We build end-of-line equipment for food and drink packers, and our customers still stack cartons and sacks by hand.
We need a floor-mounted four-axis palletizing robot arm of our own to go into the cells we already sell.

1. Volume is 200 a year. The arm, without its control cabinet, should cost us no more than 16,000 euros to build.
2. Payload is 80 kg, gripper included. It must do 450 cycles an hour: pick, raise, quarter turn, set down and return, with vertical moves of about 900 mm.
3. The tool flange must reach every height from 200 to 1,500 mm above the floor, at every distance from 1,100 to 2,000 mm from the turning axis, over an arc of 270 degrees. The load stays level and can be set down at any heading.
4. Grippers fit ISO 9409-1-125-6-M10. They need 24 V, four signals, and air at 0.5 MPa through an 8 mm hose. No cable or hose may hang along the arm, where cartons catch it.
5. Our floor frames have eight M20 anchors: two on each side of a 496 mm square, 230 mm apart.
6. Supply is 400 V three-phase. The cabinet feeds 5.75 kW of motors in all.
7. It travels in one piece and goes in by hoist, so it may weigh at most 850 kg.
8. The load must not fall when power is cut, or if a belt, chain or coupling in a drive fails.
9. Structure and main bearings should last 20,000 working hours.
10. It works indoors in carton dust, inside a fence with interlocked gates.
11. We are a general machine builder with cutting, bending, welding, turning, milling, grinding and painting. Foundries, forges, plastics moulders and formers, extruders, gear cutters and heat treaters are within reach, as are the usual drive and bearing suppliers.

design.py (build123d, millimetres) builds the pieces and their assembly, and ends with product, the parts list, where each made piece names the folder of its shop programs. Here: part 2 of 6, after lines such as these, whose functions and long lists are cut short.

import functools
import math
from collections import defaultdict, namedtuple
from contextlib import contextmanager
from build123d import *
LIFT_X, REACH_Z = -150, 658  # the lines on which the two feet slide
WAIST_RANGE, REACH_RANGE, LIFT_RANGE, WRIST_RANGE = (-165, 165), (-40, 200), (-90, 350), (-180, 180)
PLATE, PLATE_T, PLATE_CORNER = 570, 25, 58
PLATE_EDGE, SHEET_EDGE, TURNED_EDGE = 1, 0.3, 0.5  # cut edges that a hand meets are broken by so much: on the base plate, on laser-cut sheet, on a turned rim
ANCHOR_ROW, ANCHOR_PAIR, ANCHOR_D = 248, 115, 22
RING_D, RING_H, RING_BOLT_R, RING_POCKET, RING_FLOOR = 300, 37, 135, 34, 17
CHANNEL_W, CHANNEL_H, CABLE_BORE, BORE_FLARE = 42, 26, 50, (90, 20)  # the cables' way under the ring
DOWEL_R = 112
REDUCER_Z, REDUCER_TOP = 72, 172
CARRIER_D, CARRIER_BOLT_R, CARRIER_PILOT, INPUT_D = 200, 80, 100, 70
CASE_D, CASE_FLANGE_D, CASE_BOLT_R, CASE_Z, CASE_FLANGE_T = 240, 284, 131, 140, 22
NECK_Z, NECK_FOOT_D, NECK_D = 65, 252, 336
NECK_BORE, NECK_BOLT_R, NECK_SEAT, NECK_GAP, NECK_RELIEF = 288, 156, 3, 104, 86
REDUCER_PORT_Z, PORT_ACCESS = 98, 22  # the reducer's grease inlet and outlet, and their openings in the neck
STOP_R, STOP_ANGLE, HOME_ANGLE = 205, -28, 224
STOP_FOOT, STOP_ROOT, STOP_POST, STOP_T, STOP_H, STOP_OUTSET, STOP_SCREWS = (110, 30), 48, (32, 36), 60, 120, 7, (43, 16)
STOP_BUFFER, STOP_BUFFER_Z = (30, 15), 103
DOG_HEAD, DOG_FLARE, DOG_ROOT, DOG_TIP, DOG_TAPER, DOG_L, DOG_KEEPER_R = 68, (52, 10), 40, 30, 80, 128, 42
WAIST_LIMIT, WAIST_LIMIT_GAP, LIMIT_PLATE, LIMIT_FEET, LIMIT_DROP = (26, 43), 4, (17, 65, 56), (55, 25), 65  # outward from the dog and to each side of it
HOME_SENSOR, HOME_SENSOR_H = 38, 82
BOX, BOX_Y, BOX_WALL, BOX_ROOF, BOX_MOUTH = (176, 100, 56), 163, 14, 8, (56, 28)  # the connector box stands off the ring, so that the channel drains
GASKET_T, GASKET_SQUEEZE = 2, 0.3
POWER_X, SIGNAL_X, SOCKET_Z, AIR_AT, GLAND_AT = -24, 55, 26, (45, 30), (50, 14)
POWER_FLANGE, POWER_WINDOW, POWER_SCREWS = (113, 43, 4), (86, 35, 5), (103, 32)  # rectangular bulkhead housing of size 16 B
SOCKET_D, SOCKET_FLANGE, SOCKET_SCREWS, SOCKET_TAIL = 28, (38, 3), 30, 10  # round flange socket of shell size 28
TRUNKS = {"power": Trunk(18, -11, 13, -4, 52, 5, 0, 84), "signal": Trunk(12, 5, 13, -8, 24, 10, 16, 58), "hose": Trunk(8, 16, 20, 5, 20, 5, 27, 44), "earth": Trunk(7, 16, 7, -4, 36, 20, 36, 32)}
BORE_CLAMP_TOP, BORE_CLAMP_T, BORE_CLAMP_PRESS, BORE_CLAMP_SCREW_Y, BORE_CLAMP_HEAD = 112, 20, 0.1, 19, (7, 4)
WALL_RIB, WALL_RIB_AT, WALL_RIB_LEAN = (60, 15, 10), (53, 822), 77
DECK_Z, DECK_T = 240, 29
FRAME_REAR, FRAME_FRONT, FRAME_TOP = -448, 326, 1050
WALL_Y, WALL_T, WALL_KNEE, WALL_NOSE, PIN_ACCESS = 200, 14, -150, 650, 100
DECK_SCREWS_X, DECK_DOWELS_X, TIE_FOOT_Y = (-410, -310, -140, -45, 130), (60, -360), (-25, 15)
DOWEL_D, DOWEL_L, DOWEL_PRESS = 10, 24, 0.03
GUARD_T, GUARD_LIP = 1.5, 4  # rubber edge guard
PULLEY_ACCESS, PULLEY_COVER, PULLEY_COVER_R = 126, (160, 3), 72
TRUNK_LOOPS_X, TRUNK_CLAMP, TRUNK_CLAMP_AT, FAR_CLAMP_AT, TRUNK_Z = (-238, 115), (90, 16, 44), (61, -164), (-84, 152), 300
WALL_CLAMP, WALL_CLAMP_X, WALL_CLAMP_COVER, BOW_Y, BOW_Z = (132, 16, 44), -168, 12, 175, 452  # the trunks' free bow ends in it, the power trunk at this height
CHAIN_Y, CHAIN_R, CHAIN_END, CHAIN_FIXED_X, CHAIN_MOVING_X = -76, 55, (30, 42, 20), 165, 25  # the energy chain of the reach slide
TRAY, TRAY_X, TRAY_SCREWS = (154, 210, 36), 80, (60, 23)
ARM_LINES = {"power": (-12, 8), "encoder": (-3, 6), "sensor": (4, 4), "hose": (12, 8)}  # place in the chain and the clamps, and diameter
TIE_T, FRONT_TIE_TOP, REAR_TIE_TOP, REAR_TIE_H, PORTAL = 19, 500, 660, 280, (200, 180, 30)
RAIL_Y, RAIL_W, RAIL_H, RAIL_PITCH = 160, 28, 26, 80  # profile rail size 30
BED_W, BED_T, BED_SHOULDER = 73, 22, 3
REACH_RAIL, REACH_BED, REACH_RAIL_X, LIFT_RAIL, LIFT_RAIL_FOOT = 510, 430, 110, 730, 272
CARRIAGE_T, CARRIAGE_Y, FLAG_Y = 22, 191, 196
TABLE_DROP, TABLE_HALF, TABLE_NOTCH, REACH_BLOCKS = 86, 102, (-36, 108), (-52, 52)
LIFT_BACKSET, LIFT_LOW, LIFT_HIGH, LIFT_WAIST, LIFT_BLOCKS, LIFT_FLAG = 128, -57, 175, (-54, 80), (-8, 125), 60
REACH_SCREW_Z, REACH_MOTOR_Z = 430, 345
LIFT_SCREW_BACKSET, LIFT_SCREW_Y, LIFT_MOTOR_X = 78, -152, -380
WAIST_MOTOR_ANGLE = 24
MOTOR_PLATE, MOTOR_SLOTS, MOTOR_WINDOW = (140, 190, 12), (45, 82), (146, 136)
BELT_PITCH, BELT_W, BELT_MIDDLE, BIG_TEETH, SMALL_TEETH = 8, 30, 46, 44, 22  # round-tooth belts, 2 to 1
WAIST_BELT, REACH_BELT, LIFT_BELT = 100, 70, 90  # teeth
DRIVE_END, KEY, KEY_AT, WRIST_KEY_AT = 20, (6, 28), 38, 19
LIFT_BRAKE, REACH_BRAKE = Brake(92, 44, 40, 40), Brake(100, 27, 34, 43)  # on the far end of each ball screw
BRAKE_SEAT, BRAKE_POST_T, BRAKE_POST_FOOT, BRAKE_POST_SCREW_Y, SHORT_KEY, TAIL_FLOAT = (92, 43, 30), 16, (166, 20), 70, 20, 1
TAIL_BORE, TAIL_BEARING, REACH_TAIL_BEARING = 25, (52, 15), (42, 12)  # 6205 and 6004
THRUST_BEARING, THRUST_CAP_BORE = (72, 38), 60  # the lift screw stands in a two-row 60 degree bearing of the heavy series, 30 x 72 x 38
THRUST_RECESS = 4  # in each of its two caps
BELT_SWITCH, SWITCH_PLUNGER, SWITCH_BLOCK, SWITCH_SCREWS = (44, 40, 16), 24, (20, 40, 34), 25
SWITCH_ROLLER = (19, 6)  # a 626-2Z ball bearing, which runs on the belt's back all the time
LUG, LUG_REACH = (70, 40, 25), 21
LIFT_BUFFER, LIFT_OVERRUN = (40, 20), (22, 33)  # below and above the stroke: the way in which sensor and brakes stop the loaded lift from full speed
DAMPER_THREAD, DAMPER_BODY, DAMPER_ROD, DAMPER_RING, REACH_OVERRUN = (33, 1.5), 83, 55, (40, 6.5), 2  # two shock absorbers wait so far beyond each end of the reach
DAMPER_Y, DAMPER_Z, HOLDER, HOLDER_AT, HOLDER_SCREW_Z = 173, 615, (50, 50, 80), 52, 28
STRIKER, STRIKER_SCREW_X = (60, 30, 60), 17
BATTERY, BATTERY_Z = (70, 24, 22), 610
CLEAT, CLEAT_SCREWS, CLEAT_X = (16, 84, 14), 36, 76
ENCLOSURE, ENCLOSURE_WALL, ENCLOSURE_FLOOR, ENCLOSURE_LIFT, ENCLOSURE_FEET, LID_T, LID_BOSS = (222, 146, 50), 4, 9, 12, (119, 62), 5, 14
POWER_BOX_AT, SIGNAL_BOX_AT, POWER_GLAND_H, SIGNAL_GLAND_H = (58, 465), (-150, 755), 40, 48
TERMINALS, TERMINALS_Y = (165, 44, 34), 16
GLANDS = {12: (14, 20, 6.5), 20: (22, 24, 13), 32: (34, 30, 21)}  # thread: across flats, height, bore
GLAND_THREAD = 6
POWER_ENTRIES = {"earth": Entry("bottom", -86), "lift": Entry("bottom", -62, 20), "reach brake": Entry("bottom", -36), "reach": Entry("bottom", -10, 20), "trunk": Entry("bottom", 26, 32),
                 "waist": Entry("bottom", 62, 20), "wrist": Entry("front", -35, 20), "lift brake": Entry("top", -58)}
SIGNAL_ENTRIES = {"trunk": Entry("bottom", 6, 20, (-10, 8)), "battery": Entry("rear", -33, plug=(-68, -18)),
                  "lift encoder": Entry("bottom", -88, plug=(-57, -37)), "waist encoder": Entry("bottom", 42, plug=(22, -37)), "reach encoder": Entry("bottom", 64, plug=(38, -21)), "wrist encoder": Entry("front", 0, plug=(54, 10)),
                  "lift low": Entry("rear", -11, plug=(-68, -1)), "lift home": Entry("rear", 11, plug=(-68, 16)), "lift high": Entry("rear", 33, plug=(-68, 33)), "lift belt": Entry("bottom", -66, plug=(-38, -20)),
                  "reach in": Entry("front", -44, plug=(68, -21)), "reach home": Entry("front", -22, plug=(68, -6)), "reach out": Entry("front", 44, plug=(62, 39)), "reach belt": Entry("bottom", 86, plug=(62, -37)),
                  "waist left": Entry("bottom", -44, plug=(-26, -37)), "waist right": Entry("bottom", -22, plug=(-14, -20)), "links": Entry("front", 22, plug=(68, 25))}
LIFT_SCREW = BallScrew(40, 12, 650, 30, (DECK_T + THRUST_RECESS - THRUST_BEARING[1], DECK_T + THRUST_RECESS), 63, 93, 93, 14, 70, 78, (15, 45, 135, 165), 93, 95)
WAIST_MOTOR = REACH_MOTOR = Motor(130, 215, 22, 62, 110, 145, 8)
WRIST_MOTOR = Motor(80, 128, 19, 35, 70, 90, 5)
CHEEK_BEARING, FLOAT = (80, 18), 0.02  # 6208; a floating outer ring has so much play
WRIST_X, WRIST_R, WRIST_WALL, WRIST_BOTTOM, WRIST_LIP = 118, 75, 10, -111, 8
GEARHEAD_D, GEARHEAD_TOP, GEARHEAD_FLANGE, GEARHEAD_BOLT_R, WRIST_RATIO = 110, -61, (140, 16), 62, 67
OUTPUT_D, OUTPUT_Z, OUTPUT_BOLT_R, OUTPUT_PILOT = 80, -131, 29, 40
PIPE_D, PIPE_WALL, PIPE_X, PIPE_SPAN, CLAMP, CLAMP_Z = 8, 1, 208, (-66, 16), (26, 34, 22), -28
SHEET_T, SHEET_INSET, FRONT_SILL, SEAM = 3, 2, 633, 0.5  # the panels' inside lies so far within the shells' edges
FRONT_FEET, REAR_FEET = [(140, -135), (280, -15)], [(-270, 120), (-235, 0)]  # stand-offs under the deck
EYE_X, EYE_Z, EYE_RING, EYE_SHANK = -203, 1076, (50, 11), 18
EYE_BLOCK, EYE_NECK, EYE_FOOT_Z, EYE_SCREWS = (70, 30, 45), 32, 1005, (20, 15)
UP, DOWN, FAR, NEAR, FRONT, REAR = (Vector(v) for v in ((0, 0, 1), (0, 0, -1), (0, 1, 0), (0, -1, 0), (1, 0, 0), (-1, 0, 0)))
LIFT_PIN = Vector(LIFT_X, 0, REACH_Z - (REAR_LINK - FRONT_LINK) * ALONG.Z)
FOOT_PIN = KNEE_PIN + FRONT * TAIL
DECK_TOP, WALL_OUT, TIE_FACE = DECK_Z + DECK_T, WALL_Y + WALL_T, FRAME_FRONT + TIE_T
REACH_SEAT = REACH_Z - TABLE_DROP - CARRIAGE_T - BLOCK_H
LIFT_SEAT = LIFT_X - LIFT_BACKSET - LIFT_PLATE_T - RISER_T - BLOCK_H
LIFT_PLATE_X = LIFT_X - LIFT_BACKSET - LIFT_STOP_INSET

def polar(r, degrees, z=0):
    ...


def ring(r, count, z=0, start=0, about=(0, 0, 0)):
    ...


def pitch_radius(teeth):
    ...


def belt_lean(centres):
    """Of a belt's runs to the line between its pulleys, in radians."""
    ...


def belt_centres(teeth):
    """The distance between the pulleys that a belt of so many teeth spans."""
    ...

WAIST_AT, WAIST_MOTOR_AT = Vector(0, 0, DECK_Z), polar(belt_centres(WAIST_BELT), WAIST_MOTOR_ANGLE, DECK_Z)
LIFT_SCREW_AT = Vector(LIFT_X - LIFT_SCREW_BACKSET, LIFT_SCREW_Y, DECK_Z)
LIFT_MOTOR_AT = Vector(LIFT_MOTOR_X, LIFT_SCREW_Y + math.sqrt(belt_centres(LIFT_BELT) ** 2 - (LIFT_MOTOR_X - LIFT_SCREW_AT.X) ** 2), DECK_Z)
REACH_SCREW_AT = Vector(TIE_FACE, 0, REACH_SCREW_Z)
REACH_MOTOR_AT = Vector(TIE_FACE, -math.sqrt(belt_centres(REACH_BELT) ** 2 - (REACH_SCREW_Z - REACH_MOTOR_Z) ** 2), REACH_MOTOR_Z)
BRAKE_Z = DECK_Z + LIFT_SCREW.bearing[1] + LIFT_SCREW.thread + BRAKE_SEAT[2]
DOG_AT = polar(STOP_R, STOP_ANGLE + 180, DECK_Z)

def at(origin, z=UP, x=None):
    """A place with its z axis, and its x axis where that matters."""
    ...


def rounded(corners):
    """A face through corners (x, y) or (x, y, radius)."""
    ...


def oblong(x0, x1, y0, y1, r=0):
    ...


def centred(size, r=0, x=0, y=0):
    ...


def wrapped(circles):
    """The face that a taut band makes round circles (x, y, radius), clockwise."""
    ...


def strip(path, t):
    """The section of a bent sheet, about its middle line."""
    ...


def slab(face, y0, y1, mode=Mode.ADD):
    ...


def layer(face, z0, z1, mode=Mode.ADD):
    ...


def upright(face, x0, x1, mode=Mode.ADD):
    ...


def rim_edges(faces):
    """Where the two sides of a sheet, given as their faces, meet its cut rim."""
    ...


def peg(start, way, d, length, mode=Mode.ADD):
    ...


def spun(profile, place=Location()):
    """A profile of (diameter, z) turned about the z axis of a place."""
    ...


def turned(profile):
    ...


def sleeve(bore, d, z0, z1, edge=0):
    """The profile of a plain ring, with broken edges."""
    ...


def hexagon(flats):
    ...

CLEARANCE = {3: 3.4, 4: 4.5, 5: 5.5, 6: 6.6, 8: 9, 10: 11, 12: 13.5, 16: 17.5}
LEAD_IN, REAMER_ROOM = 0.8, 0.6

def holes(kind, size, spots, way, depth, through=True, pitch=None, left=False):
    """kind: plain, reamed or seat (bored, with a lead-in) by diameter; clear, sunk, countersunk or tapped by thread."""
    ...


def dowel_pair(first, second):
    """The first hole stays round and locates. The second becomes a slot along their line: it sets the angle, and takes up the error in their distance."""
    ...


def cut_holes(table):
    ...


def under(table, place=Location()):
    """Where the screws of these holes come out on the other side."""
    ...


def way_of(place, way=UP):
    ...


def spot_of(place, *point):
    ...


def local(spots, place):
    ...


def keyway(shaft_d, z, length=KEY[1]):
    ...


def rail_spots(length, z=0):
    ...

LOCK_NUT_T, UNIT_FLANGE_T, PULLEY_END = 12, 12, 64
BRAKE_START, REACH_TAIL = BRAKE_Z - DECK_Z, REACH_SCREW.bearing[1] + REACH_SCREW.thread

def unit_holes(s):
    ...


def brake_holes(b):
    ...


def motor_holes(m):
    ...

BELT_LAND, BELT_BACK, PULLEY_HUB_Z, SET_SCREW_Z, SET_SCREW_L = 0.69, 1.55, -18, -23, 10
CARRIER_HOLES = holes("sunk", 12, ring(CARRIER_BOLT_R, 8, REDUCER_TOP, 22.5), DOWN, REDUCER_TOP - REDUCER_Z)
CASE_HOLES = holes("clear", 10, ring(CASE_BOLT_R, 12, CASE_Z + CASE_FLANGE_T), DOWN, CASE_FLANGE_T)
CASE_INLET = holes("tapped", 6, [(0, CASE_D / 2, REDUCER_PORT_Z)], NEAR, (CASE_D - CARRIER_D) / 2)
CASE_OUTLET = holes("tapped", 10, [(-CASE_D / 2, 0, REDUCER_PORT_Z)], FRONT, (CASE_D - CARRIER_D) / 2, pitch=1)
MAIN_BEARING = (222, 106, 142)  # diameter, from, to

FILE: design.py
def make_case():
    d, low, high = MAIN_BEARING
    bore, top = CARRIER_D + 0.1, CASE_Z + CASE_FLANGE_T
    with BuildPart() as case:
        add(spun([(bore, REDUCER_Z + 8), (CASE_D - 2, REDUCER_Z + 8), (CASE_D, REDUCER_Z + 9), (CASE_D, CASE_Z), (CASE_FLANGE_D, CASE_Z), (CASE_FLANGE_D, top), (CASE_D, top), (CASE_D, REDUCER_TOP - 4),
                  (bore, REDUCER_TOP - 4), (bore, high + 0.05), (d + 0.1, high + 0.05), (d + 0.1, low - 0.05), (bore, low - 0.05)]))
        cut_holes(CASE_HOLES + CASE_INLET + CASE_OUTLET)
    return case.part


def make_drain_plug():
    with BuildPart() as plug:
        add(spun([(0, -8), (9, -8), (10, -7.5), (10, 0), (14, 0), (14, 3), (0, 3)]))
        layer(hexagon(5), -2, 3, Mode.SUBTRACT)
    return plug.part


def make_input_shaft():
    _, low, high = MAIN_BEARING
    top = DECK_Z + PULLEY_HUB_Z
    with BuildPart() as shaft:
        add(spun([(CABLE_BORE + 8, low + 0.05), (INPUT_D + 20, low + 0.05), (INPUT_D + 20, high - 0.05), (INPUT_D, high - 0.05), (INPUT_D, top), (CABLE_BORE + 8, top)]))
        add(keyway(INPUT_D, DECK_Z - KEY_AT), mode=Mode.SUBTRACT)  # the motors' small key: it bears their torque, and spares the thin wall
    return shaft.part


# -- wrist gearhead, about its own axis, at the heights of the wrist
GEARHEAD_LOW = WRIST_BOTTOM - GEARHEAD_FLANGE[1]
GEARHEAD_HOLES = holes("sunk", 6, ring(GEARHEAD_BOLT_R, 8, GEARHEAD_LOW, 22.5), UP, GEARHEAD_FLANGE[1])
GEARHEAD_TAPS = holes("tapped", 5, under(motor_holes(WRIST_MOTOR), Pos(0, 0, GEARHEAD_TOP)), DOWN, 10, False)
OUTPUT_TAPS = holes("tapped", 8, ring(OUTPUT_BOLT_R, 6, OUTPUT_Z), UP, 15, False)


def make_gearhead():
    d, step = GEARHEAD_FLANGE[0], OUTPUT_Z + 28
    with BuildPart() as case:
        add(spun([(OUTPUT_D + 0.1, GEARHEAD_LOW), (d - 2, GEARHEAD_LOW), (d, GEARHEAD_LOW + 1), (d, WRIST_BOTTOM), (GEARHEAD_D, WRIST_BOTTOM), (GEARHEAD_D, GEARHEAD_TOP - 1), (GEARHEAD_D - 2, GEARHEAD_TOP),
                  (WRIST_MOTOR.pilot, GEARHEAD_TOP), (WRIST_MOTOR.pilot, GEARHEAD_TOP - 5), (34.1, GEARHEAD_TOP - 5), (34.1, step), (OUTPUT_D + 12.1, step), (OUTPUT_D + 12.1, step - 14), (OUTPUT_D + 0.1, step - 14)]))
        cut_holes(GEARHEAD_HOLES + GEARHEAD_TAPS)
    return case.part


def make_gearhead_output():
    step = OUTPUT_Z + 28
    with BuildPart() as output:
        add(spun([(0, OUTPUT_Z + 4), (OUTPUT_PILOT, OUTPUT_Z + 4), (OUTPUT_PILOT, OUTPUT_Z), (OUTPUT_D, OUTPUT_Z), (OUTPUT_D, step - 13.95), (OUTPUT_D + 12, step - 13.95), (OUTPUT_D + 12, step - 0.05), (0, step - 0.05)]))
        cut_holes(OUTPUT_TAPS)
    return output.part


def make_gearhead_input():
    with BuildPart() as shaft:
        add(spun(sleeve(WRIST_MOTOR.shaft, 34, OUTPUT_Z + 28.1, GEARHEAD_TOP - 5)))
        layer(oblong(-KEY[0] / 2, KEY[0] / 2, 0, WRIST_MOTOR.shaft / 2 + 2.8), OUTPUT_Z, 0, Mode.SUBTRACT)
    return shaft.part


# -- sensors, connectors and fittings
SENSOR_L, SENSOR_TIP = 45, 2


def make_sensor():
    """Threaded barrel; it looks down from z = 0."""
    return turned([(0, 0), (12, 0), (12, SENSOR_L - 8), (10, SENSOR_L - 8), (10, SENSOR_L), (0, SENSOR_L)])


SWITCH_AXIS = Vector(SWITCH_PLUNGER, 0, SWITCH_BLOCK[2] + BELT_SWITCH[2] / 2)
SWITCH_SPOTS = [(SWITCH_PLUNGER + SWITCH_BLOCK[0] / 2, y * SWITCH_SCREWS / 2) for y in (-1, 1)]
SWITCH_HOLES = holes("clear", 5, [(*spot, SWITCH_BLOCK[2] + BELT_SWITCH[2]) for spot in SWITCH_SPOTS], DOWN, SWITCH_BLOCK[2] + BELT_SWITCH[2])


def make_belt_switch():
    """It stands on its block; the belt's back runs along x = 0."""
    with BuildPart() as switch:
        layer(centred(BELT_SWITCH, 3, SWITCH_PLUNGER + BELT_SWITCH[0] / 2), SWITCH_BLOCK[2], SWITCH_BLOCK[2] + BELT_SWITCH[2])
        peg(SWITCH_AXIS, FRONT, 10.05, 16, Mode.SUBTRACT)
        cut_holes(SWITCH_HOLES)
    return switch.part


def make_switch_plunger():  # the belt holds it 3 in; plunger and roller are drawn as one
    with BuildPart() as plunger:
        peg((4, 0, SWITCH_AXIS.Z), FRONT, 10, SWITCH_PLUNGER + 9)
        peg((SWITCH_ROLLER[0] / 2, 0, SWITCH_AXIS.Z - SWITCH_ROLLER[1] / 2), UP, *SWITCH_ROLLER)
    return plunger.part


HOME_HOLES = holes("clear", 5, [(x * (HOME_SENSOR / 2 + 6), 0, 8) for x in (-1, 1)], DOWN, 8)


def make_home_sensor():
    with BuildPart() as sensor:
        layer(centred((HOME_SENSOR, HOME_SENSOR), 6), 0, HOME_SENSOR_H)
        chamfer(sensor.edges().group_by(Axis.Z)[-1], 4)
        layer(centred((HOME_SENSOR + 24, 20), 6), 0, 8)
        cut_holes(HOME_HOLES)
    return sensor.part


SOCKET_HOLES = holes("clear", 3, ring(SOCKET_SCREWS / math.sqrt(2), 4, SOCKET_FLANGE[1], 45), DOWN, SOCKET_FLANGE[1])


def make_signal_socket():
    square, t = SOCKET_FLANGE
    with BuildPart() as socket:
        add(spun([(0, -SOCKET_TAIL), (SOCKET_D - 1, -SOCKET_TAIL), (SOCKET_D - 1, t), (33, t), (33, 18), (SOCKET_D, 18), (SOCKET_D, 8), (0, 8)]))
        layer(centred((square, square), 3), 0, t)
        cut_holes(SOCKET_HOLES)
    return socket.part


POWER_HOLES = holes("clear", 4, [(x * POWER_SCREWS[0] / 2, y * POWER_SCREWS[1] / 2, POWER_FLANGE[2]) for x in (-1, 1) for y in (-1, 1)], DOWN, POWER_FLANGE[2])


def make_power_socket():
    """Housing with its contact modules, which are drawn as one block."""
    w, h, r = POWER_WINDOW
    with BuildPart() as socket:
        layer(centred(POWER_FLANGE, 4), 0, POWER_FLANGE[2])
        layer(centred((w + 7, POWER_FLANGE[1]), 6), POWER_FLANGE[2], 29)
        layer(centred((w - 2, h - 2), r), -SOCKET_TAIL, 0)
        layer(centred((w - 2, h - 2), r), 16, 29, Mode.SUBTRACT)
        cut_holes(POWER_HOLES)
    return socket.part


BOX_LIFT = GASKET_T - GASKET_SQUEEZE


def make_entry_seal():  # its two halves, which the box presses round the cables, are drawn as one
    w, h = BOX_MOUTH
    with BuildPart() as seal:
        slab(oblong(-w / 2, w / 2, GASKET_SQUEEZE, h), 0, BOX_WALL)
        for y in (-2, BOX_WALL):
            slab(oblong(-w / 2 - GUARD_LIP, w / 2 + GUARD_LIP, GASKET_SQUEEZE, h + GUARD_LIP), y, y + 2)
        for line in TRUNKS.values():
            peg((line.x, -2, line.z - BOX_LIFT), FAR, line.d, BOX_WALL + 4, Mode.SUBTRACT)
    return seal.part


GRIPPER_TAIL = 19


def make_gripper_socket():
    """M12 panel socket, M16 x 1.5 thread; its solder ends are drawn as one."""
    return turned([(0, -GRIPPER_TAIL), (7, -GRIPPER_TAIL), (7, -15), (16, -15), (16, 0), (20, 0), (20, 4), (12, 4), (12, -5), (8.4, -5), (8.4, 3.5), (0, 3.5)])


def make_cable_gland():
    with BuildPart() as gland:
        add(spun([(0, -8), (12, -8), (12, 5.5), (16.7, 5.5), (16.7, 16), (15.9, 17), (12, 22), (0, 22)]))
        layer(hexagon(15), 0, 3.5)
        peg((0, 0, -8), UP, 6.5, 30, Mode.SUBTRACT)
    return gland.part


def make_screen_gland(d):
    """It seals and grips the cable, and bonds its screen to the box all round."""
    flats, height, bore = GLANDS[d]
    with BuildPart() as gland:
        add(spun([(0, -GLAND_THREAD), (d, -GLAND_THREAD), (d, height - 2), (d - 3, height), (0, height)]))
        layer(hexagon(flats), 0, 4)
        layer(hexagon(flats), 0.4 * height, height - 4)
        peg((0, 0, height), DOWN, bore, height + GLAND_THREAD, Mode.SUBTRACT)
    return gland.part


BOX_SIDES = {"bottom": NEAR, "top": FAR, "front": FRONT, "rear": REAR}
FLOOR_TOP, LID_Z = ENCLOSURE_LIFT + ENCLOSURE_FLOOR, ENCLOSURE_LIFT + ENCLOSURE[2]
ENCLOSURE_BOLTS = holes("clear", 6, [(x * ENCLOSURE_FEET[0], y * ENCLOSURE_FEET[1], ENCLOSURE_LIFT + ENCLOSURE_WALL) for x in (-1, 1) for y in (-1, 1)], DOWN, ENCLOSURE_LIFT + ENCLOSURE_WALL)
LID_HOLES = holes("clear", 4, [(x * (ENCLOSURE[0] - LID_BOSS) / 2, y * (ENCLOSURE[1] - LID_BOSS) / 2, LID_Z + LID_T) for x in (-1, 1) for y in (-1, 1)], DOWN, LID_T)


def gland_hole(entry, height):
    out = BOX_SIDES[entry.side]
    spot = (out.X * ENCLOSURE[0] / 2, entry.along) if out.X else (entry.along, out.Y * ENCLOSURE[1] / 2)
    return holes("tapped", entry.thread, [(*spot, height)], -out, ENCLOSURE_WALL, pitch=1.5)[0]


POWER_GLANDS = {name: gland_hole(entry, POWER_GLAND_H) for name, entry in POWER_ENTRIES.items()}
SIGNAL_GLANDS = {name: gland_hole(entry, SIGNAL_GLAND_H) for name, entry in SIGNAL_ENTRIES.items()}


def make_enclosure(table):  # box, wall feet and mounting plate are drawn as one
    with BuildPart() as box:
        layer(centred(ENCLOSURE, 6), ENCLOSURE_LIFT, LID_Z)
        for x, y in ((ENCLOSURE_WALL, LID_BOSS), (LID_BOSS, ENCLOSURE_WALL)):
            layer(centred((ENCLOSURE[0] - 2 * x, ENCLOSURE[1] - 2 * y), 2), FLOOR_TOP, LID_Z, Mode.SUBTRACT)
        for h in ENCLOSURE_BOLTS:
            layer(centred((28, 16), 4, h.at.X - math.copysign(6, h.at.X), h.at.Y), 0, h.depth)
        cut_holes(ENCLOSURE_BOLTS + table)
    return box.part


def make_box_lid():  # its foamed-in seal is not drawn
    with BuildPart() as lid:
        layer(centred(ENCLOSURE, 6), LID_Z, LID_Z + LID_T)
        chamfer(lid.edges().group_by(Axis.Z)[-1], 1.5)
        cut_holes(LID_HOLES)
    return lid.part


def make_edge_guard(window, wall):
    """A rubber channel, cut to length and pushed on all round an opening; the wall stands on z = 0."""
    w, h, r = window
    with BuildPart() as guard:
        layer(centred(window, r), 0, wall)
        for z in (-GUARD_T, wall):
            layer(centred((w + 2 * GUARD_LIP, h + 2 * GUARD_LIP), r + GUARD_LIP), z, z + GUARD_T)
        layer(centred((w - 2 * GUARD_T, h - 2 * GUARD_T), r - GUARD_T), -GUARD_T, wall + GUARD_T, Mode.SUBTRACT)
    return guard.part


def make_air_inlet():
    with BuildPart() as inlet:
        add(spun([(5, -10), (16, -10), (16, 0), (14, 0), (14, 20), (8, 20), (8, 4), (5, 4)]))
        layer(hexagon(19), 0, 6)
        peg((0, 0, 0), UP, 5, 6, Mode.SUBTRACT)
    return inlet.part


def make_union():
    return turned([(PIPE_D - 0.09, -12), (14, -12), (14, 14), (PIPE_D, 14), (PIPE_D, 2), (6, 2), (6, 0), (PIPE_D - 0.09, 0)])


CLAMP_X = PIPE_X - CLAMP[0] / 2
CLAMP_HOLES = holes("sunk", 5, [(CLAMP_X + CLAMP[0], y, CLAMP_Z) for y in (-10.5, 10.5)], REAR, CLAMP[0])


def make_pipe_clamp():  # its two halves, which the screws draw shut, are drawn as one
    with BuildPart() as clamp:
        layer(centred(CLAMP, 3, PIPE_X), CLAMP_Z - CLAMP[2] / 2, CLAMP_Z + CLAMP[2] / 2)
        peg((PIPE_X, 0, PIPE_SPAN[0]), UP, PIPE_D, 100, Mode.SUBTRACT)
        cut_holes(CLAMP_HOLES)
    return clamp.part


def make_eye_bolt():  # the ring that swivels and its screw are drawn as one
    d, wire = EYE_RING
    with BuildPart() as eye:
        add(spun([(0, -EYE_SHANK), (12, -EYE_SHANK), (12, 0), (30, 0), (30, 4), (18, 12), (0, 12)]))
        add(Solid.make_torus((d - wire) / 2, wire / 2, Plane((0, 0, d / 2 + 5), z_dir=FAR)))
    return eye.part


EARTH_HOLE = holes("clear", 6, [(0, 0, 1)], DOWN, 1)
EARTH_BARREL, BOND_BARREL = Vector(18, 0, 3), Vector(18, 0, 4.5)


def make_earth_terminal(barrel):
    with BuildPart() as terminal:
        layer(wrapped([(0, 0, 6), (10, 0, 2)]), 0, 1)
        peg(barrel, REAR, 2 * barrel.Z - 0.4, 9)
        cut_holes(EARTH_HOLE)
    return terminal.part


CLEAT_HOLES = holes("clear", 5, [(0, y * CLEAT_SCREWS, CLEAT[2]) for y in (-1, 1)], DOWN, CLEAT[2])
TRUNK_CLAMP_HOLES = holes("clear", 6, [(x * (TRUNK_CLAMP[0] / 2 - 6), 0, TRUNK_CLAMP[2]) for x in (-1, 1)], DOWN, TRUNK_CLAMP[2])
WALL_CLAMP_HOLES = holes("clear", 6, [(x * (WALL_CLAMP[0] / 2 - 6), 0, 0) for x in (-1, 1)], UP, WALL_CLAMP[2] - WALL_CLAMP_COVER)
WALL_CLAMP_TAPS = holes("tapped", 6, under(WALL_CLAMP_HOLES), UP, WALL_CLAMP_COVER)


def make_cable_clamp():  # its two halves, which grip the cables between them, are drawn as one
    with BuildPart() as clamp:
        layer(centred(CLEAT, 4), 0, CLEAT[2])
        for y, d in ARM_LINES.values():
            peg((0, y, 0), UP, d, CLEAT[2], Mode.SUBTRACT)
        cut_holes(CLEAT_HOLES)
    return clamp.part


def make_trunk_clamp():  # its two halves, which the screws draw shut, are drawn as one
    with BuildPart() as clamp:
        layer(centred(TRUNK_CLAMP, 4), 0, TRUNK_CLAMP[2])
        for line in TRUNKS.values():
            peg((line.clamp - TRUNK_CLAMP_AT[0], -TRUNK_CLAMP[1] / 2, TRUNK_Z - DECK_TOP), FAR, line.d, TRUNK_CLAMP[1], Mode.SUBTRACT)
        cut_holes(TRUNK_CLAMP_HOLES)
    return clamp.part


def bow_height(line):
    """The trunks lie one below the other on the wall, as far apart as on the deck."""
    return BOW_Z - TRUNKS["power"].clamp + line.clamp


def make_wall_clamp():  # its foot and its cover, which two screws from outside the wall draw shut, are drawn as one
    """It bridges the lift pin's opening in the far wall."""
    with BuildPart() as clamp:
        layer(centred(WALL_CLAMP, 4), 0, WALL_CLAMP[2])
        for line in TRUNKS.values():
            peg((bow_height(line) - LIFT_PIN.Z, -WALL_CLAMP[1] / 2, WALL_Y - BOW_Y), FAR, line.d, WALL_CLAMP[1], Mode.SUBTRACT)
        cut_holes(WALL_CLAMP_HOLES + WALL_CLAMP_TAPS)
    return clamp.part


def make_bore_clamp():  # its split rubber, and the plates and screws that swell it against bore and cables, are drawn as one
    with BuildPart() as clamp:
        peg((0, 0, 0), DOWN, CABLE_BORE + BORE_CLAMP_PRESS, BORE_CLAMP_T)
        chamfer(clamp.edges().filter_by(GeomType.CIRCLE), 1)
        for y in (-1, 1):
            peg((0, y * BORE_CLAMP_SCREW_Y, 0), UP, *BORE_CLAMP_HEAD)
        for line in TRUNKS.values():
            peg((line.x, line.y, 0), DOWN, line.d, BORE_CLAMP_T, Mode.SUBTRACT)
    return clamp.part


CHAIN_END_HOLES = holes("clear", 4, [(0, y * (CHAIN_END[1] / 2 + 4), 3) for y in (-1, 1)], DOWN, 3)


def make_chain_end():
    length, width, height = CHAIN_END
    with BuildPart() as end:
        layer(centred((length, width + 18), 4), 0, 3)
        layer(centred(CHAIN_END), 3, height)
        upright(oblong(4 - width / 2, width / 2 - 4, 3, height - 3), -length, length, Mode.SUBTRACT)
        cut_holes(CHAIN_END_HOLES)
    return end.part


def foot_holes(size):
    return holes("clear", 4, [(x * (size[0] / 2 + 7), 0, 4) for x in (-1, 1)], DOWN, 4)


def make_terminal_block():
    with BuildPart() as block:
        layer(centred(TERMINALS), 0, TERMINALS[2])
        layer(centred((TERMINALS[0] + 28, 16), 4), 0, 4)
        with Locations((0, 0, TERMINALS[2])), GridLocations(5.2, 26, 30, 2):
            Box(4, 4, 12, mode=Mode.SUBTRACT)  # the clamps' release openings
        cut_holes(foot_holes(TERMINALS))
    return block.part


def make_battery():
    with BuildPart() as box:
        layer(centred(BATTERY, 3), 0, BATTERY[2])
        layer(centred((BATTERY[0] + 28, 16), 4), 0, 4)
        cut_holes(foot_holes(BATTERY))
    return box.part


# ================================================================ base
RING_SPOTS = ring(RING_BOLT_R, 12, RING_FLOOR, 15)
RING_PLACE = Pos(0, 0, PLATE_T)
STOP_PLACE = at(polar(STOP_R, STOP_ANGLE, PLATE_T), UP, polar(1, STOP_ANGLE + 90))

HOME_PLACE = at(polar(STOP_R, HOME_ANGLE, PLATE_T), UP, polar(1, HOME_ANGLE + 70))
GASKET_PLACE, BOX_PLACE = Pos(0, BOX_Y, PLATE_T), Pos(0, BOX_Y, PLATE_T + BOX_LIFT)
BASE_EARTH, BASE_BOND = GASKET_PLACE * Pos(-62, 50, 0), GASKET_PLACE * at((TRUNKS["earth"].x, 62, 0), UP, NEAR)
SITE_EARTH = holes("tapped", 6, [(120, 170, PLATE_T)], DOWN, 14, False)  # outside the box, for the site's second protective conductor
PEDESTAL_TOP = REDUCER_Z - PLATE_T
PEDESTAL_BOLTS = holes("clear", 12, RING_SPOTS, DOWN, RING_FLOOR)
PEDESTAL_TAPS = holes("tapped", 12, local(under(CARRIER_HOLES), RING_PLACE), DOWN, 27, False)
PEDESTAL_DOWELS = dowel_pair(*holes("reamed", DOWEL_D, ring(DOWEL_R, 2), UP, DOWEL_L / 2 + 2, False))
PEDESTAL_BORE = [(BORE_FLARE[0], 0), (BORE_FLARE[0], CHANNEL_H), (CABLE_BORE, CHANNEL_H + BORE_FLARE[1])]
PEDESTAL_PROFILE = [PEDESTAL_BORE[0], (RING_D - 2, 0), (RING_D, 1), (RING_D, RING_H - 2), (RING_D - 4, RING_H), (CARRIER_D, RING_H), (CARRIER_D, PEDESTAL_TOP), (CARRIER_PILOT - 0.04, PEDESTAL_TOP),
                    (CARRIER_PILOT - 0.04, PEDESTAL_TOP + 2.2), (CARRIER_PILOT - 1.64, PEDESTAL_TOP + 3), (CABLE_BORE, PEDESTAL_TOP + 3)]


def bolt_pocket(spot):
    return at((spot.X, spot.Y, 0), UP, (spot.X, spot.Y, 0)) * wrapped([(0, 0, RING_POCKET / 2), (RING_POCKET, 0, RING_POCKET / 2)])


def cable_channel():
    return oblong(-CHANNEL_W / 2, CHANNEL_W / 2, 0, RING_D / 2 + 15)


def make_pedestal():
    with BuildPart() as pedestal:
        add(spun(PEDESTAL_PROFILE + PEDESTAL_BORE[:0:-1]))
        for spot in RING_SPOTS:
            layer(bolt_pocket(spot), RING_FLOOR, RING_H, Mode.SUBTRACT)
        layer(cable_channel(), 0, CHANNEL_H, Mode.SUBTRACT)
        cut_holes(PEDESTAL_BOLTS + PEDESTAL_TAPS + PEDESTAL_DOWELS)
    return pedestal.part


STOP_SPAN = (-STOP_T / 2 - STOP_OUTSET, STOP_T / 2 - STOP_OUTSET)  # its top reaches out under the waist's limit sensors
STOP_BOLTS = holes("clear", 12, [(x * STOP_SCREWS[0], y * STOP_SCREWS[1] - STOP_OUTSET, STOP_FOOT[1]) for x in (-1, 1) for y in (-1, 1)], DOWN, STOP_FOOT[1])
STOP_TAPS = holes("tapped", 10, [(STOP_POST[0] / 2, 0, STOP_BUFFER_Z)], REAR, STOP_POST[0])


def stop_outline():
    half = [(STOP_FOOT[0] / 2, 0, 0), (STOP_FOOT[0] / 2, STOP_FOOT[1], 2), (STOP_ROOT / 2, STOP_FOOT[1], 10), (STOP_POST[0] / 2, STOP_H - STOP_POST[1], 0), (STOP_POST[0] / 2, STOP_H, 3)]
    return rounded(half + [(-x, z, r) for x, z, r in half[::-1]])


def make_stop_block():
    """It stays elastic under the 50 kN at which the dog bends."""
    with BuildPart() as block:
        slab(stop_outline(), *STOP_SPAN)
        cut_holes(STOP_BOLTS + STOP_TAPS)
    return block.part


DOG_SHANK = [(DOG_TIP - 3, -DOG_L), (DOG_TIP, 1.5 - DOG_L), (DOG_TIP, -DOG_TAPER), (DOG_ROOT, -DOG_FLARE[1]), (DOG_FLARE[0], 0), (DOG_HEAD - 0.04, 0)]
DOG_CROWN = [(DOG_HEAD - 0.04, DECK_T - LEAD_IN), (DOG_HEAD - 0.04 - 2 * LEAD_IN, DECK_T)]


def make_stop_dog():
    """Its head is socketed in the deck. The pads stop it at jogging speed; in a crash the soft, tapered shank bends, takes up the arm's 1600 J, and is renewed."""
    return turned([(0, -DOG_L), *DOG_SHANK, *DOG_CROWN, (0, DECK_T)])


BOX_SPOTS = [(x * (BOX[0] - BOX_WALL) / 2, y) for x in (-1, 1) for y in (18, BOX[1] - 22)]
BOX_BOLTS = holes("sunk", 6, [(x, y, BOX[2]) for x, y in BOX_SPOTS], DOWN, BOX[2])
GASKET_HOLES = holes("clear", 6, [(x, y, GASKET_T) for x, y in BOX_SPOTS], DOWN, GASKET_T)
POWER_PLACE, SIGNAL_PLACE = (at((x, BOX[1], SOCKET_Z), FAR, FRONT) for x in (POWER_X, SIGNAL_X))
SIGNAL_HOLE = holes("plain", SOCKET_D, [SIGNAL_PLACE.position], NEAR, BOX_WALL)
SOCKET_TAPS = holes("tapped", 4, under(POWER_HOLES, POWER_PLACE), NEAR, 9.5, False) + holes("tapped", 3, under(SOCKET_HOLES, SIGNAL_PLACE), NEAR, 7, False)
BOX_AIR = holes("tapped", 16, [(BOX[0] / 2, *AIR_AT)], REAR, BOX_WALL, pitch=1.5)
BOX_GLAND = holes("tapped", 12, [(-BOX[0] / 2, *GLAND_AT)], FRONT, BOX_WALL, pitch=1.5)
BOX_ROOM_H = BOX[2] - BOX_ROOF


def box_outline():
    return oblong(-BOX[0] / 2, BOX[0] / 2, 0, BOX[1], 6)


def box_room():
    return oblong(BOX_WALL - BOX[0] / 2, BOX[0] / 2 - BOX_WALL, BOX_WALL, BOX[1] - BOX_WALL, 7.5)


def box_mouth():
    return oblong(-BOX_MOUTH[0] / 2, BOX_MOUTH[0] / 2, -10, BOX_WALL + 10)


def power_window():
    return centred(POWER_WINDOW, POWER_WINDOW[2], POWER_X, SOCKET_Z)


def make_connector_box():
    with BuildPart() as box:
        layer(box_outline(), 0, BOX[2])
        layer(box_room(), 0, BOX_ROOM_H, Mode.SUBTRACT)
        layer(box_mouth(), 0, BOX_MOUTH[1], Mode.SUBTRACT)
        slab(power_window(), BOX[1] - BOX_WALL - 1, BOX[1], Mode.SUBTRACT)
        cut_holes(BOX_BOLTS + SIGNAL_HOLE + SOCKET_TAPS + BOX_AIR + BOX_GLAND)
    return box.part


def make_box_gasket():
    with BuildPart() as gasket:
        layer(box_outline(), 0, GASKET_T)
        layer(box_room(), 0, GASKET_T, Mode.SUBTRACT)
        cut_holes(GASKET_HOLES)
    return gasket.part


ANCHOR_HOLES = holes("plain", ANCHOR_D, [Vector(ANCHOR_ROW, y, PLATE_T).rotate(Axis.Z, a) for a in range(0, 360, 90) for y in (-ANCHOR_PAIR, ANCHOR_PAIR)], DOWN, PLATE_T)
PLATE_HOLES = (holes("tapped", 12, under(PEDESTAL_BOLTS, RING_PLACE) + under(STOP_BOLTS, STOP_PLACE), DOWN, PLATE_T)
               + holes("tapped", 6, under(GASKET_HOLES, GASKET_PLACE) + under(EARTH_HOLE, BASE_EARTH) + under(EARTH_HOLE, BASE_BOND), DOWN, 14, False) + SITE_EARTH
               + holes("tapped", 5, under(HOME_HOLES, HOME_PLACE), DOWN, 11, False) + holes("reamed", DOWEL_D - DOWEL_PRESS, ring(DOWEL_R, 2, PLATE_T), DOWN, PLATE_T))


def plate_outline():
    with BuildSketch() as outline:
        Rectangle(PLATE, PLATE)
        chamfer(outline.vertices(), PLATE_CORNER)
        fillet(outline.vertices(), 30)
    return outline.face()


def make_base_plate():
    outline = plate_outline()
    with BuildPart() as plate:
        layer(outline, 0, PLATE_T)
        cut_holes(ANCHOR_HOLES)
        chamfer(rim_edges(plate.faces().filter_by(Axis.Z)), PLATE_EDGE)
        cut_holes(PLATE_HOLES)
    return plate.part


NECK_TOP = DECK_Z + NECK_SEAT
NECK_OUTSIDE = [(NECK_FOOT_D, NECK_Z), (NECK_D, CASE_Z), (NECK_D, NECK_TOP - LEAD_IN), (NECK_D - 2 * LEAD_IN, NECK_TOP)]
NECK_PILOT = CASE_D + 0.15
NECK_INSIDE = [(NECK_BORE, NECK_TOP), (NECK_BORE, CASE_Z), (NECK_PILOT + 2 * LEAD_IN, CASE_Z), (NECK_PILOT, CASE_Z - LEAD_IN), (NECK_PILOT, NECK_RELIEF), (CASE_D + 4, NECK_RELIEF - 2), (CASE_D + 4, NECK_Z)]
NECK_SPOTS = ring(NECK_BOLT_R, 12, NECK_TOP, WAIST_MOTOR_ANGLE)[1:]
NECK_TAPS = holes("tapped", 12, NECK_SPOTS, DOWN, 26, False) + holes("tapped", 10, under(CASE_HOLES), DOWN, 21, False)
NECK_PORTS = [hole for h in CASE_INLET + CASE_OUTLET for hole in holes("plain", PORT_ACCESS, [h.at - h.way * (NECK_D - CASE_D) / 2], h.way, (NECK_D - CASE_D) / 2 + 1)]


def belt_gap():
    return Rot(0, 0, WAIST_MOTOR_ANGLE) * oblong(NECK_BORE / 2 - 30, NECK_D / 2 + 15, -NECK_GAP / 2, NECK_GAP / 2)


def make_neck():
    with BuildPart() as neck:
        add(spun(NECK_OUTSIDE + NECK_INSIDE))
        layer(belt_gap(), REDUCER_TOP, NECK_TOP, Mode.SUBTRACT)
        cut_holes(NECK_TAPS + NECK_PORTS)
    return neck.part


# ================================================================ frame
WAIST_MOTOR_PLACE, LIFT_MOTOR_PLACE, REACH_MOTOR_PLACE = Pos(WAIST_MOTOR_AT), Pos(LIFT_MOTOR_AT), at(REACH_MOTOR_AT, REAR, FAR)
LIFT_UNIT_PLACE, REACH_UNIT_PLACE = Pos(LIFT_SCREW_AT), at(REACH_SCREW_AT, REAR, FAR)
WAIST_BELT_PLACE, LIFT_BELT_PLACE = at(WAIST_AT, UP, WAIST_MOTOR_AT - WAIST_AT), at(LIFT_SCREW_AT, UP, LIFT_MOTOR_AT - LIFT_SCREW_AT)
REACH_BELT_PLACE = at(REACH_SCREW_AT, REAR, REACH_MOTOR_AT - REACH_SCREW_AT)
MOTOR_PLATE_SLOTS = holes("clear", 8, [(x * MOTOR_SLOTS[0], y * MOTOR_SLOTS[1], -MOTOR_PLATE[2]) for x in (-1, 1) for y in (-1, 1)], UP, MOTOR_PLATE[2])
MOTOR_PLATE_HOLES = holes("tapped", 8, under(motor_holes(WAIST_MOTOR)), DOWN, MOTOR_PLATE[2]) + holes("seat", WAIST_MOTOR.pilot + 0.1, [(0, 0, 0)], DOWN, MOTOR_PLATE[2])


def make_motor_plate():
    with BuildPart() as plate:
        layer(centred(MOTOR_PLATE, 10), -MOTOR_PLATE[2], 0)
        with BuildSketch():
            with Locations(*[(h.at.X, h.at.Y) for h in MOTOR_PLATE_SLOTS]):
                SlotCenterToCenter(10, CLEARANCE[8])  # to tighten the belt
        extrude(amount=-MOTOR_PLATE[2], mode=Mode.SUBTRACT)
        cut_holes(MOTOR_PLATE_HOLES)
    return plate.part


WALL_SCREWS = {5: ("Cap screw M5x20", 10), 8: ("Cap screw M8x30", 20), 10: ("Cap screw M10x30", 20), 12: ("Cap screw M12x35", 24)}  # and the depth of their threads


def edge_holes(size, screws_at, dowels_at, way):
    """In an edge that is screwed to a wall; the dowels are pressed into it."""
    return holes("tapped", size, screws_at, way, WALL_SCREWS[size][1], False) + holes("reamed", DOWEL_D - DOWEL_PRESS, dowels_at, way, DOWEL_L / 2 + 2, False)


def both_edges(size, screws_at, dowels_at):
    """Of a plate that stands between the walls; the places are x and z."""
    return [h for hand in (-1, 1) for h in edge_holes(size, *[[(x, hand * WALL_Y, z) for x, z in spots] for spots in (screws_at, dowels_at)], NEAR * hand)]


def facing(table, place, hand):
    """Those holes of a placed piece that open toward the far (1) or the near (-1) wall, with their places on the robot."""
    return [h._replace(at=spot_of(place, h.at)) for h in table if way_of(place, h.way).Y * hand < -0.99]


def switch_place(belt_place, teeth, hand, along):
    """At the back of one run of a belt, so far from the big pulley."""
    lean = math.degrees(belt_lean(belt_centres(teeth)))
    out = polar(1, hand * (90 - lean))
    return belt_place * at(out * (pitch_radius(BIG_TEETH) + BELT_BACK) + polar(along, -hand * lean), DOWN, out)


LIFT_SWITCH, REACH_SWITCH = switch_place(LIFT_BELT_PLACE, LIFT_BELT, 1, 80), switch_place(REACH_BELT_PLACE, REACH_BELT, -1, 55)
SWITCH_BLOCK_HOLES = holes("clear", 5, [(*spot, SWITCH_BLOCK[2]) for spot in SWITCH_SPOTS], DOWN, SWITCH_BLOCK[2])


def make_switch_block():
    with BuildPart() as block:
        layer(centred(SWITCH_BLOCK, 0, SWITCH_SPOTS[0][0]), 0, SWITCH_BLOCK[2])
        cut_holes(SWITCH_BLOCK_HOLES)
    return block.part


THRUST_CAP_BORES = holes("plain", THRUST_CAP_BORE, [(0, 0, 0)], DOWN, UNIT_FLANGE_T) + holes("seat", THRUST_BEARING[0] + 0.1, [(0, 0, 0)], DOWN, THRUST_RECESS, False)
THRUST_CAP_HOLES = holes("clear", 8, under(unit_holes(LIFT_SCREW)), DOWN, UNIT_FLANGE_T)


def thrust_cap_outline():
    return centred((LIFT_SCREW.square, LIFT_SCREW.square), 8)


def make_thrust_cap():
    """The upper one seats on the deck and takes the load. The lower one stands off the deck, so that its screws, at 10 N m, clamp the bearing's outer ring."""
    with BuildPart() as cap:
        layer(thrust_cap_outline(), -UNIT_FLANGE_T, 0)
        cut_holes(THRUST_CAP_BORES + THRUST_CAP_HOLES)
    return cap.part


REACH_BRAKE_PLACE = at(REACH_SCREW_AT + REAR * (REACH_TAIL + REACH_BRAKE.length), FRONT, FAR)
BRAKE_POST_LOW = DECK_TOP - REACH_SCREW_Z
BRAKE_POST_HOLES = holes("seat", REACH_TAIL_BEARING[0] + FLOAT, [(0, 0, 0)], DOWN, BRAKE_POST_T) + holes("tapped", 6, under(brake_holes(REACH_BRAKE)), DOWN, BRAKE_POST_T)
BRAKE_POST_BOLTS = holes("clear", 8, [(x * BRAKE_POST_SCREW_Y, BRAKE_POST_LOW + BRAKE_POST_FOOT[1], -BRAKE_POST_T / 2) for x in (-1, 1)], NEAR, BRAKE_POST_FOOT[1])


def brake_post_outline():
    r, toe, ankle = REACH_BRAKE.d / 2, BRAKE_POST_FOOT[0] / 2, BRAKE_POST_LOW + BRAKE_POST_FOOT[1]
    half = [(toe, BRAKE_POST_LOW, 0), (toe, ankle, 3), (r, ankle, 10), (r, r, 30)]
    return rounded(half + [(-x, y, r) for x, y, r in half[::-1]])


def make_brake_post():
    """It stands on the deck, and holds the reach screw's brake and floating bearing."""
    with BuildPart() as post:
        layer(brake_post_outline(), -BRAKE_POST_T, 0)
        cut_holes(BRAKE_POST_HOLES + BRAKE_POST_BOLTS)
    return post.part


DOG_PLACE = at(DOG_AT, UP, DOG_AT - WAIST_AT)
DOG_KEEPERS = [DOG_PLACE * at(polar(DOG_KEEPER_R, angle, z), way) for angle, z, way in ((0, DECK_T, UP), (-80, 0, DOWN), (80, 0, DOWN))]
LIMIT_PLACE = DOG_PLACE * Pos(0, 0, -LIMIT_DROP - SHEET_T)
LIMIT_BOLTS = holes("clear", 6, [(LIMIT_FEET[0], y * LIMIT_FEET[1], 0) for y in (-1, 1)], UP, SHEET_T)
LIMIT_TAPS = holes("tapped", 12, [(WAIST_LIMIT[0], y * WAIST_LIMIT[1], 0) for y in (1, -1)], UP, SHEET_T, pitch=1)
LIMIT_POSTS = [spot_of(DOG_PLACE, h.at) for h in LIMIT_BOLTS]
WAIST_SENSORS = [DOG_PLACE * Pos(h.at + UP * (PLATE_T + STOP_H + WAIST_LIMIT_GAP - DECK_Z)) for h in LIMIT_TAPS]


def make_limit_plate():
    """Its two sensors see the top of the stop block half a degree past the waist's range, and a degree and a half before the dog meets a pad."""
    with BuildPart() as plate:
        layer(oblong(*LIMIT_PLATE[:2], -LIMIT_PLATE[2], LIMIT_PLATE[2], 5), 0, SHEET_T)
        cut_holes(LIMIT_BOLTS + LIMIT_TAPS)
    return plate.part


LIFT_BUFFER_AT = Vector(LIFT_PLATE_X, 0, DECK_TOP)
TRUNK_CLAMP_PLACES = [Pos(*TRUNK_CLAMP_AT, DECK_TOP), at((*FAR_CLAMP_AT, DECK_TOP), UP, FAR)]
DECK_BOLTS = holes("sunk", 12, [(p.X, p.Y, DECK_TOP) for p in NECK_SPOTS], DOWN, DECK_T - NECK_SEAT)
DECK_SEATS = holes("seat", THRUST_BEARING[0], [LIFT_SCREW_AT], UP, DECK_T) + holes("seat", DOG_HEAD, [DOG_AT], UP, DECK_T)
PULLEY_COVER_HOLES = holes("clear", 6, ring(PULLEY_COVER_R, 3, DECK_TOP + PULLEY_COVER[1], 30), DOWN, PULLEY_COVER[1])
TIE_FOOT_BOLTS = holes("clear", 10, [(TIE_FACE, y, DECK_Z + DECK_T / 2) for y in TIE_FOOT_Y], REAR, TIE_T)
DECK_HOLES = (DECK_BOLTS + DECK_SEATS + holes("tapped", 10, [LIFT_BUFFER_AT], DOWN, 14, False) + holes("tapped", 8, under(BRAKE_POST_BOLTS, REACH_BRAKE_PLACE), DOWN, 17, False)
              + holes("tapped", 8, under(MOTOR_PLATE_SLOTS, WAIST_MOTOR_PLACE) + under(MOTOR_PLATE_SLOTS, LIFT_MOTOR_PLACE), UP, 16, False)
              + holes("tapped", 8, under(unit_holes(LIFT_SCREW), LIFT_UNIT_PLACE) + [(p.position.X, p.position.Y, DECK_Z) for p in DOG_KEEPERS], UP, DECK_T)
              + holes("tapped", 6, [(x, y, DECK_Z) for x, y in FRONT_FEET + REAR_FEET] + LIMIT_POSTS, UP, 15, False) + holes("tapped", 5, under(SWITCH_HOLES, LIFT_SWITCH), UP, 12, False)
              + holes("tapped", 6, under(PULLEY_COVER_HOLES) + [spot for place in TRUNK_CLAMP_PLACES for spot in under(TRUNK_CLAMP_HOLES, place)], DOWN, 13, False))
DECK_EDGES = both_edges(12, *[[(x, DECK_Z + DECK_T / 2) for x in row] for row in (DECK_SCREWS_X, DECK_DOWELS_X)]) + holes("tapped", 10, under(TIE_FOOT_BOLTS), REAR, 24, False)
DECK_FIXTURE = holes("plain", 6.6, [(x, y * 180, DECK_TOP) for x in (-385, -100, 155) for y in (-1, 1)], DOWN, DECK_T)  # to hold it on the mill
NECK_GROOVE = (NECK_BORE - 6, NECK_D + 0.1)


def make_deck():
    with BuildPart() as deck:
        layer(oblong(FRAME_REAR, FRAME_FRONT, -WALL_Y, WALL_Y), DECK_Z, DECK_TOP)
        for motor, out in ((WAIST_MOTOR_AT, 1), (LIFT_MOTOR_AT, -1)):  # each motor hangs in a notch
            layer(centred((MOTOR_WINDOW[0] + 40, MOTOR_WINDOW[1]), 6, motor.X + 20 * out, motor.Y), DECK_Z, DECK_TOP, Mode.SUBTRACT)
        peg(WAIST_AT, UP, PULLEY_ACCESS, DECK_T, Mode.SUBTRACT)
        add(spun(sleeve(*NECK_GROOVE, DECK_Z, NECK_TOP)), mode=Mode.SUBTRACT)
        cut_holes(DECK_HOLES + DECK_EDGES + DECK_FIXTURE)
    return deck.part


def make_pulley_cover():
    """Keeps the cables off the waist pulley. Its slot lets it off them; the belt is then changed through the deck, with the trunks unplugged."""
    d, t = PULLEY_COVER
    with BuildPart() as cover:
        with BuildSketch(Plane.XY.offset(DECK_TOP)) as outline:
            Circle(d / 2)
            Circle(CABLE_BORE / 2 + 4, mode=Mode.SUBTRACT)
            Rectangle(20, d, align=(Align.CENTER, Align.MIN), mode=Mode.SUBTRACT)
            fillet([v for v in outline.vertices() if abs(abs(v.X) - 10) < 0.01], 3)
            with Locations((REACH_BRAKE_PLACE.position.X + 2, 0)):
                Rectangle(d, d, align=(Align.MAX, Align.CENTER), mode=Mode.SUBTRACT)  # clear of the brake post
        extrude(amount=t)
        cut_holes(PULLEY_COVER_HOLES)
    return cover.part


TRAY_TOP = REACH_Z - TABLE_DROP - CARRIAGE_T - 2 * CHAIN_R - CHAIN_END[2]
TRAY_PLACE, CHAIN_FIXED = at((TRAY_X, TRAY[0] - WALL_Y, TRAY_TOP - SHEET_T), UP, NEAR), Pos(CHAIN_FIXED_X, CHAIN_Y, TRAY_TOP)
TRAY_PATH = [(0, SHEET_T / 2, 0), (TRAY[0] - SHEET_T / 2, SHEET_T / 2, 1.5 * SHEET_T), (TRAY[0] - SHEET_T / 2, TRAY[2], 0)]
TRAY_BOLTS = holes("clear", 6, [(TRAY[0] - SHEET_T, y * TRAY_SCREWS[0], TRAY_SCREWS[1]) for y in (-1, 1)], FRONT, SHEET_T)
TRAY_TAPS = holes("tapped", 4, local(under(CHAIN_END_HOLES, CHAIN_FIXED), TRAY_PLACE), DOWN, SHEET_T)


def make_chain_tray():
    """The lower run of the energy chain lies on it, above the reach motor."""
    with BuildPart() as tray:
        slab(strip(TRAY_PATH, SHEET_T), -TRAY[1] / 2, TRAY[1] / 2)
        cut_holes(TRAY_BOLTS + TRAY_TAPS)
    return tray.part


LUG_HOLES = edge_holes(10, [(x * (LUG[0] / 2 - 11), 0, -LUG[2] / 2) for x in (-1, 1)], [], FAR) + holes("tapped", 10, [(0, LUG_REACH, 0)], DOWN, LUG[2])
LIFT_LUGS = [at((LIFT_PLATE_X - 4, y * WALL_Y, LIFT_PIN.Z + LIFT_RANGE[1] + LIFT_HIGH + LIFT_OVERRUN[1] + LIFT_BUFFER[1]), DOWN, FRONT * y) for y in (-1, 1)]


def make_lug():
    with BuildPart() as lug:
        layer(oblong(-LUG[0] / 2, LUG[0] / 2, 0, LUG[1]), -LUG[2], 0)
        cut_holes(LUG_HOLES)
    return lug.part


# Each shock absorber's place has its z axis pointing away from the striker that meets it.
DAMPERS = {(end, hand): at((FOOT_PIN.X + stroke + end * (STRIKER[0] / 2 + REACH_OVERRUN), hand * DAMPER_Y, DAMPER_Z), FRONT * end) for end, stroke in zip((-1, 1), REACH_RANGE) for hand in (-1, 1)}
HOLDERS = {(end, hand): at(spot_of(place, 0, 0, HOLDER_AT), UP, FRONT * hand) for (end, hand), place in DAMPERS.items()}
HOLDER_FOOT = WALL_Y - DAMPER_Y
HOLDER_TAPS = edge_holes(12, [(0, HOLDER_FOOT, z * HOLDER_SCREW_Z) for z in (-1, 1)], [], NEAR)
HOLDER_THREAD = holes("tapped", DAMPER_THREAD[0], [FRONT * HOLDER[0] / 2], REAR, HOLDER[0], pitch=DAMPER_THREAD[1])


def make_damper_holder():
    with BuildPart() as holder:
        slab(centred((HOLDER[0], HOLDER[2])), HOLDER_FOOT - HOLDER[1], HOLDER_FOOT)
        cut_holes(HOLDER_TAPS + HOLDER_THREAD)
    return holder.part


WALL_RIB_TAPS = holes("tapped", 5, [(x * (WALL_RIB[0] / 2 - 12), 0, 0) for x in (-1, 1)], FAR, WALL_RIB[1])
WALL_RIBS = {hand: Pos(WALL_RIB_AT[0], hand * WALL_Y, WALL_RIB_AT[1]) * Rot(0, -WALL_RIB_LEAN, 0) * Rot(0, 0, 90 + 90 * hand) for hand in (-1, 1)}


def make_wall_rib():
    with BuildPart() as rib:
        slab(centred((WALL_RIB[0], WALL_RIB[2])), 0, WALL_RIB[1])
        cut_holes(WALL_RIB_TAPS)
    return rib.part


EYE_BLOCKS = [at((EYE_X, y * WALL_Y, EYE_FOOT_Z), UP, REAR * y) for y in (-1, 1)]
EYE_SEAT = Vector(0, EYE_BLOCK[1] / 2, EYE_Z - EYE_FOOT_Z)
EYE_BLOCK_TAPS = holes("tapped", 12, [(x * EYE_SCREWS[0], 0, EYE_SCREWS[1]) for x in (-1, 1)], FAR, EYE_BLOCK[1])
EYE_TAP = holes("tapped", 12, [EYE_SEAT], DOWN, EYE_SHANK + 4, False)


def eye_block_outline():
    half = [(EYE_BLOCK[0] / 2, 0, 4), (EYE_BLOCK[0] / 2, EYE_BLOCK[2], 6), (EYE_NECK / 2, EYE_BLOCK[2], 8), (EYE_NECK / 2, EYE_SEAT.Z, 0)]
    return rounded(half + [(-x, z, r) for x, z, r in half[::-1]])


def make_eye_block():
    """It rises through the shell, so that the eye bolt's collar seats on solid steel."""
    with BuildPart() as block:
        slab(eye_block_outline(), 0, EYE_BLOCK[1])
        cut_holes(EYE_BLOCK_TAPS + EYE_TAP)
    return block.part


BRAKE_PLACE, BRAKE_FOOT = Pos(LIFT_SCREW_AT.X, LIFT_SCREW_Y, BRAKE_Z), -WALL_Y - LIFT_SCREW_Y
BRAKE_SEAT_HOLES = holes("seat", TAIL_BEARING[0] + FLOAT, [(0, 0, 0)], DOWN, BRAKE_SEAT[2]) + holes("tapped", 6, under(brake_holes(LIFT_BRAKE)), DOWN, 14, False)
BRAKE_SEAT_TAPS = edge_holes(10, [(x * (BRAKE_SEAT[0] / 2 - 12), BRAKE_FOOT, -BRAKE_SEAT[2] / 2) for x in (-1, 1)], [], FAR)


def brake_seat_outline():
    half = BRAKE_SEAT[0] / 2
    return rounded([(-half, BRAKE_FOOT), (half, BRAKE_FOOT), (half, BRAKE_SEAT[1], 12), (-half, BRAKE_SEAT[1], 12)])


def make_brake_seat():
    """It holds the lift screw's floating bearing and, on top, its brake."""
    with BuildPart() as seat:
        layer(brake_seat_outline(), -BRAKE_SEAT[2], 0)
        cut_holes(BRAKE_SEAT_HOLES + BRAKE_SEAT_TAPS)
    return seat.part

REACH_RAILS = [at((REACH_RAIL_X, y * RAIL_Y, REACH_SEAT), UP, FRONT * y) for y in (-1, 1)]
LIFT_RAILS = [at((LIFT_SEAT, y * RAIL_Y, LIFT_RAIL_FOOT + LIFT_RAIL / 2), FRONT, DOWN * y) for y in (-1, 1)]
BED_EDGE = WALL_Y - RAIL_Y


def bed_holes(rail):
    """Under each screw of the rail one goes into the edge, and a dowel lies between the last two at each end."""
    spots = [spot + Vector(0, BED_EDGE, -BED_T / 2) for spot in rail_spots(rail)]
    return holes("tapped", 8, rail_spots(rail), DOWN, BED_T) + edge_holes(10, spots, [(spots[0] + spots[1]) / 2, (spots[-2] + spots[-1]) / 2], NEAR)


def make_bed(length, rail):
    """The rail lies on z = 0, against the shoulder on the wall's side."""
    with BuildPart() as bed:
        layer(oblong(-length / 2, length / 2, BED_EDGE - BED_W, BED_EDGE), -BED_T, BED_SHOULDER)
        layer(oblong(-length, length, -BED_W, RAIL_W / 2), 0, BED_SHOULDER, Mode.SUBTRACT)
        cut_holes(bed_holes(rail))
    return bed.part


def make_reach_bed():
    return make_bed(REACH_BED, REACH_RAIL)


def make_lift_bed():
    return make_bed(LIFT_RAIL, LIFT_RAIL)
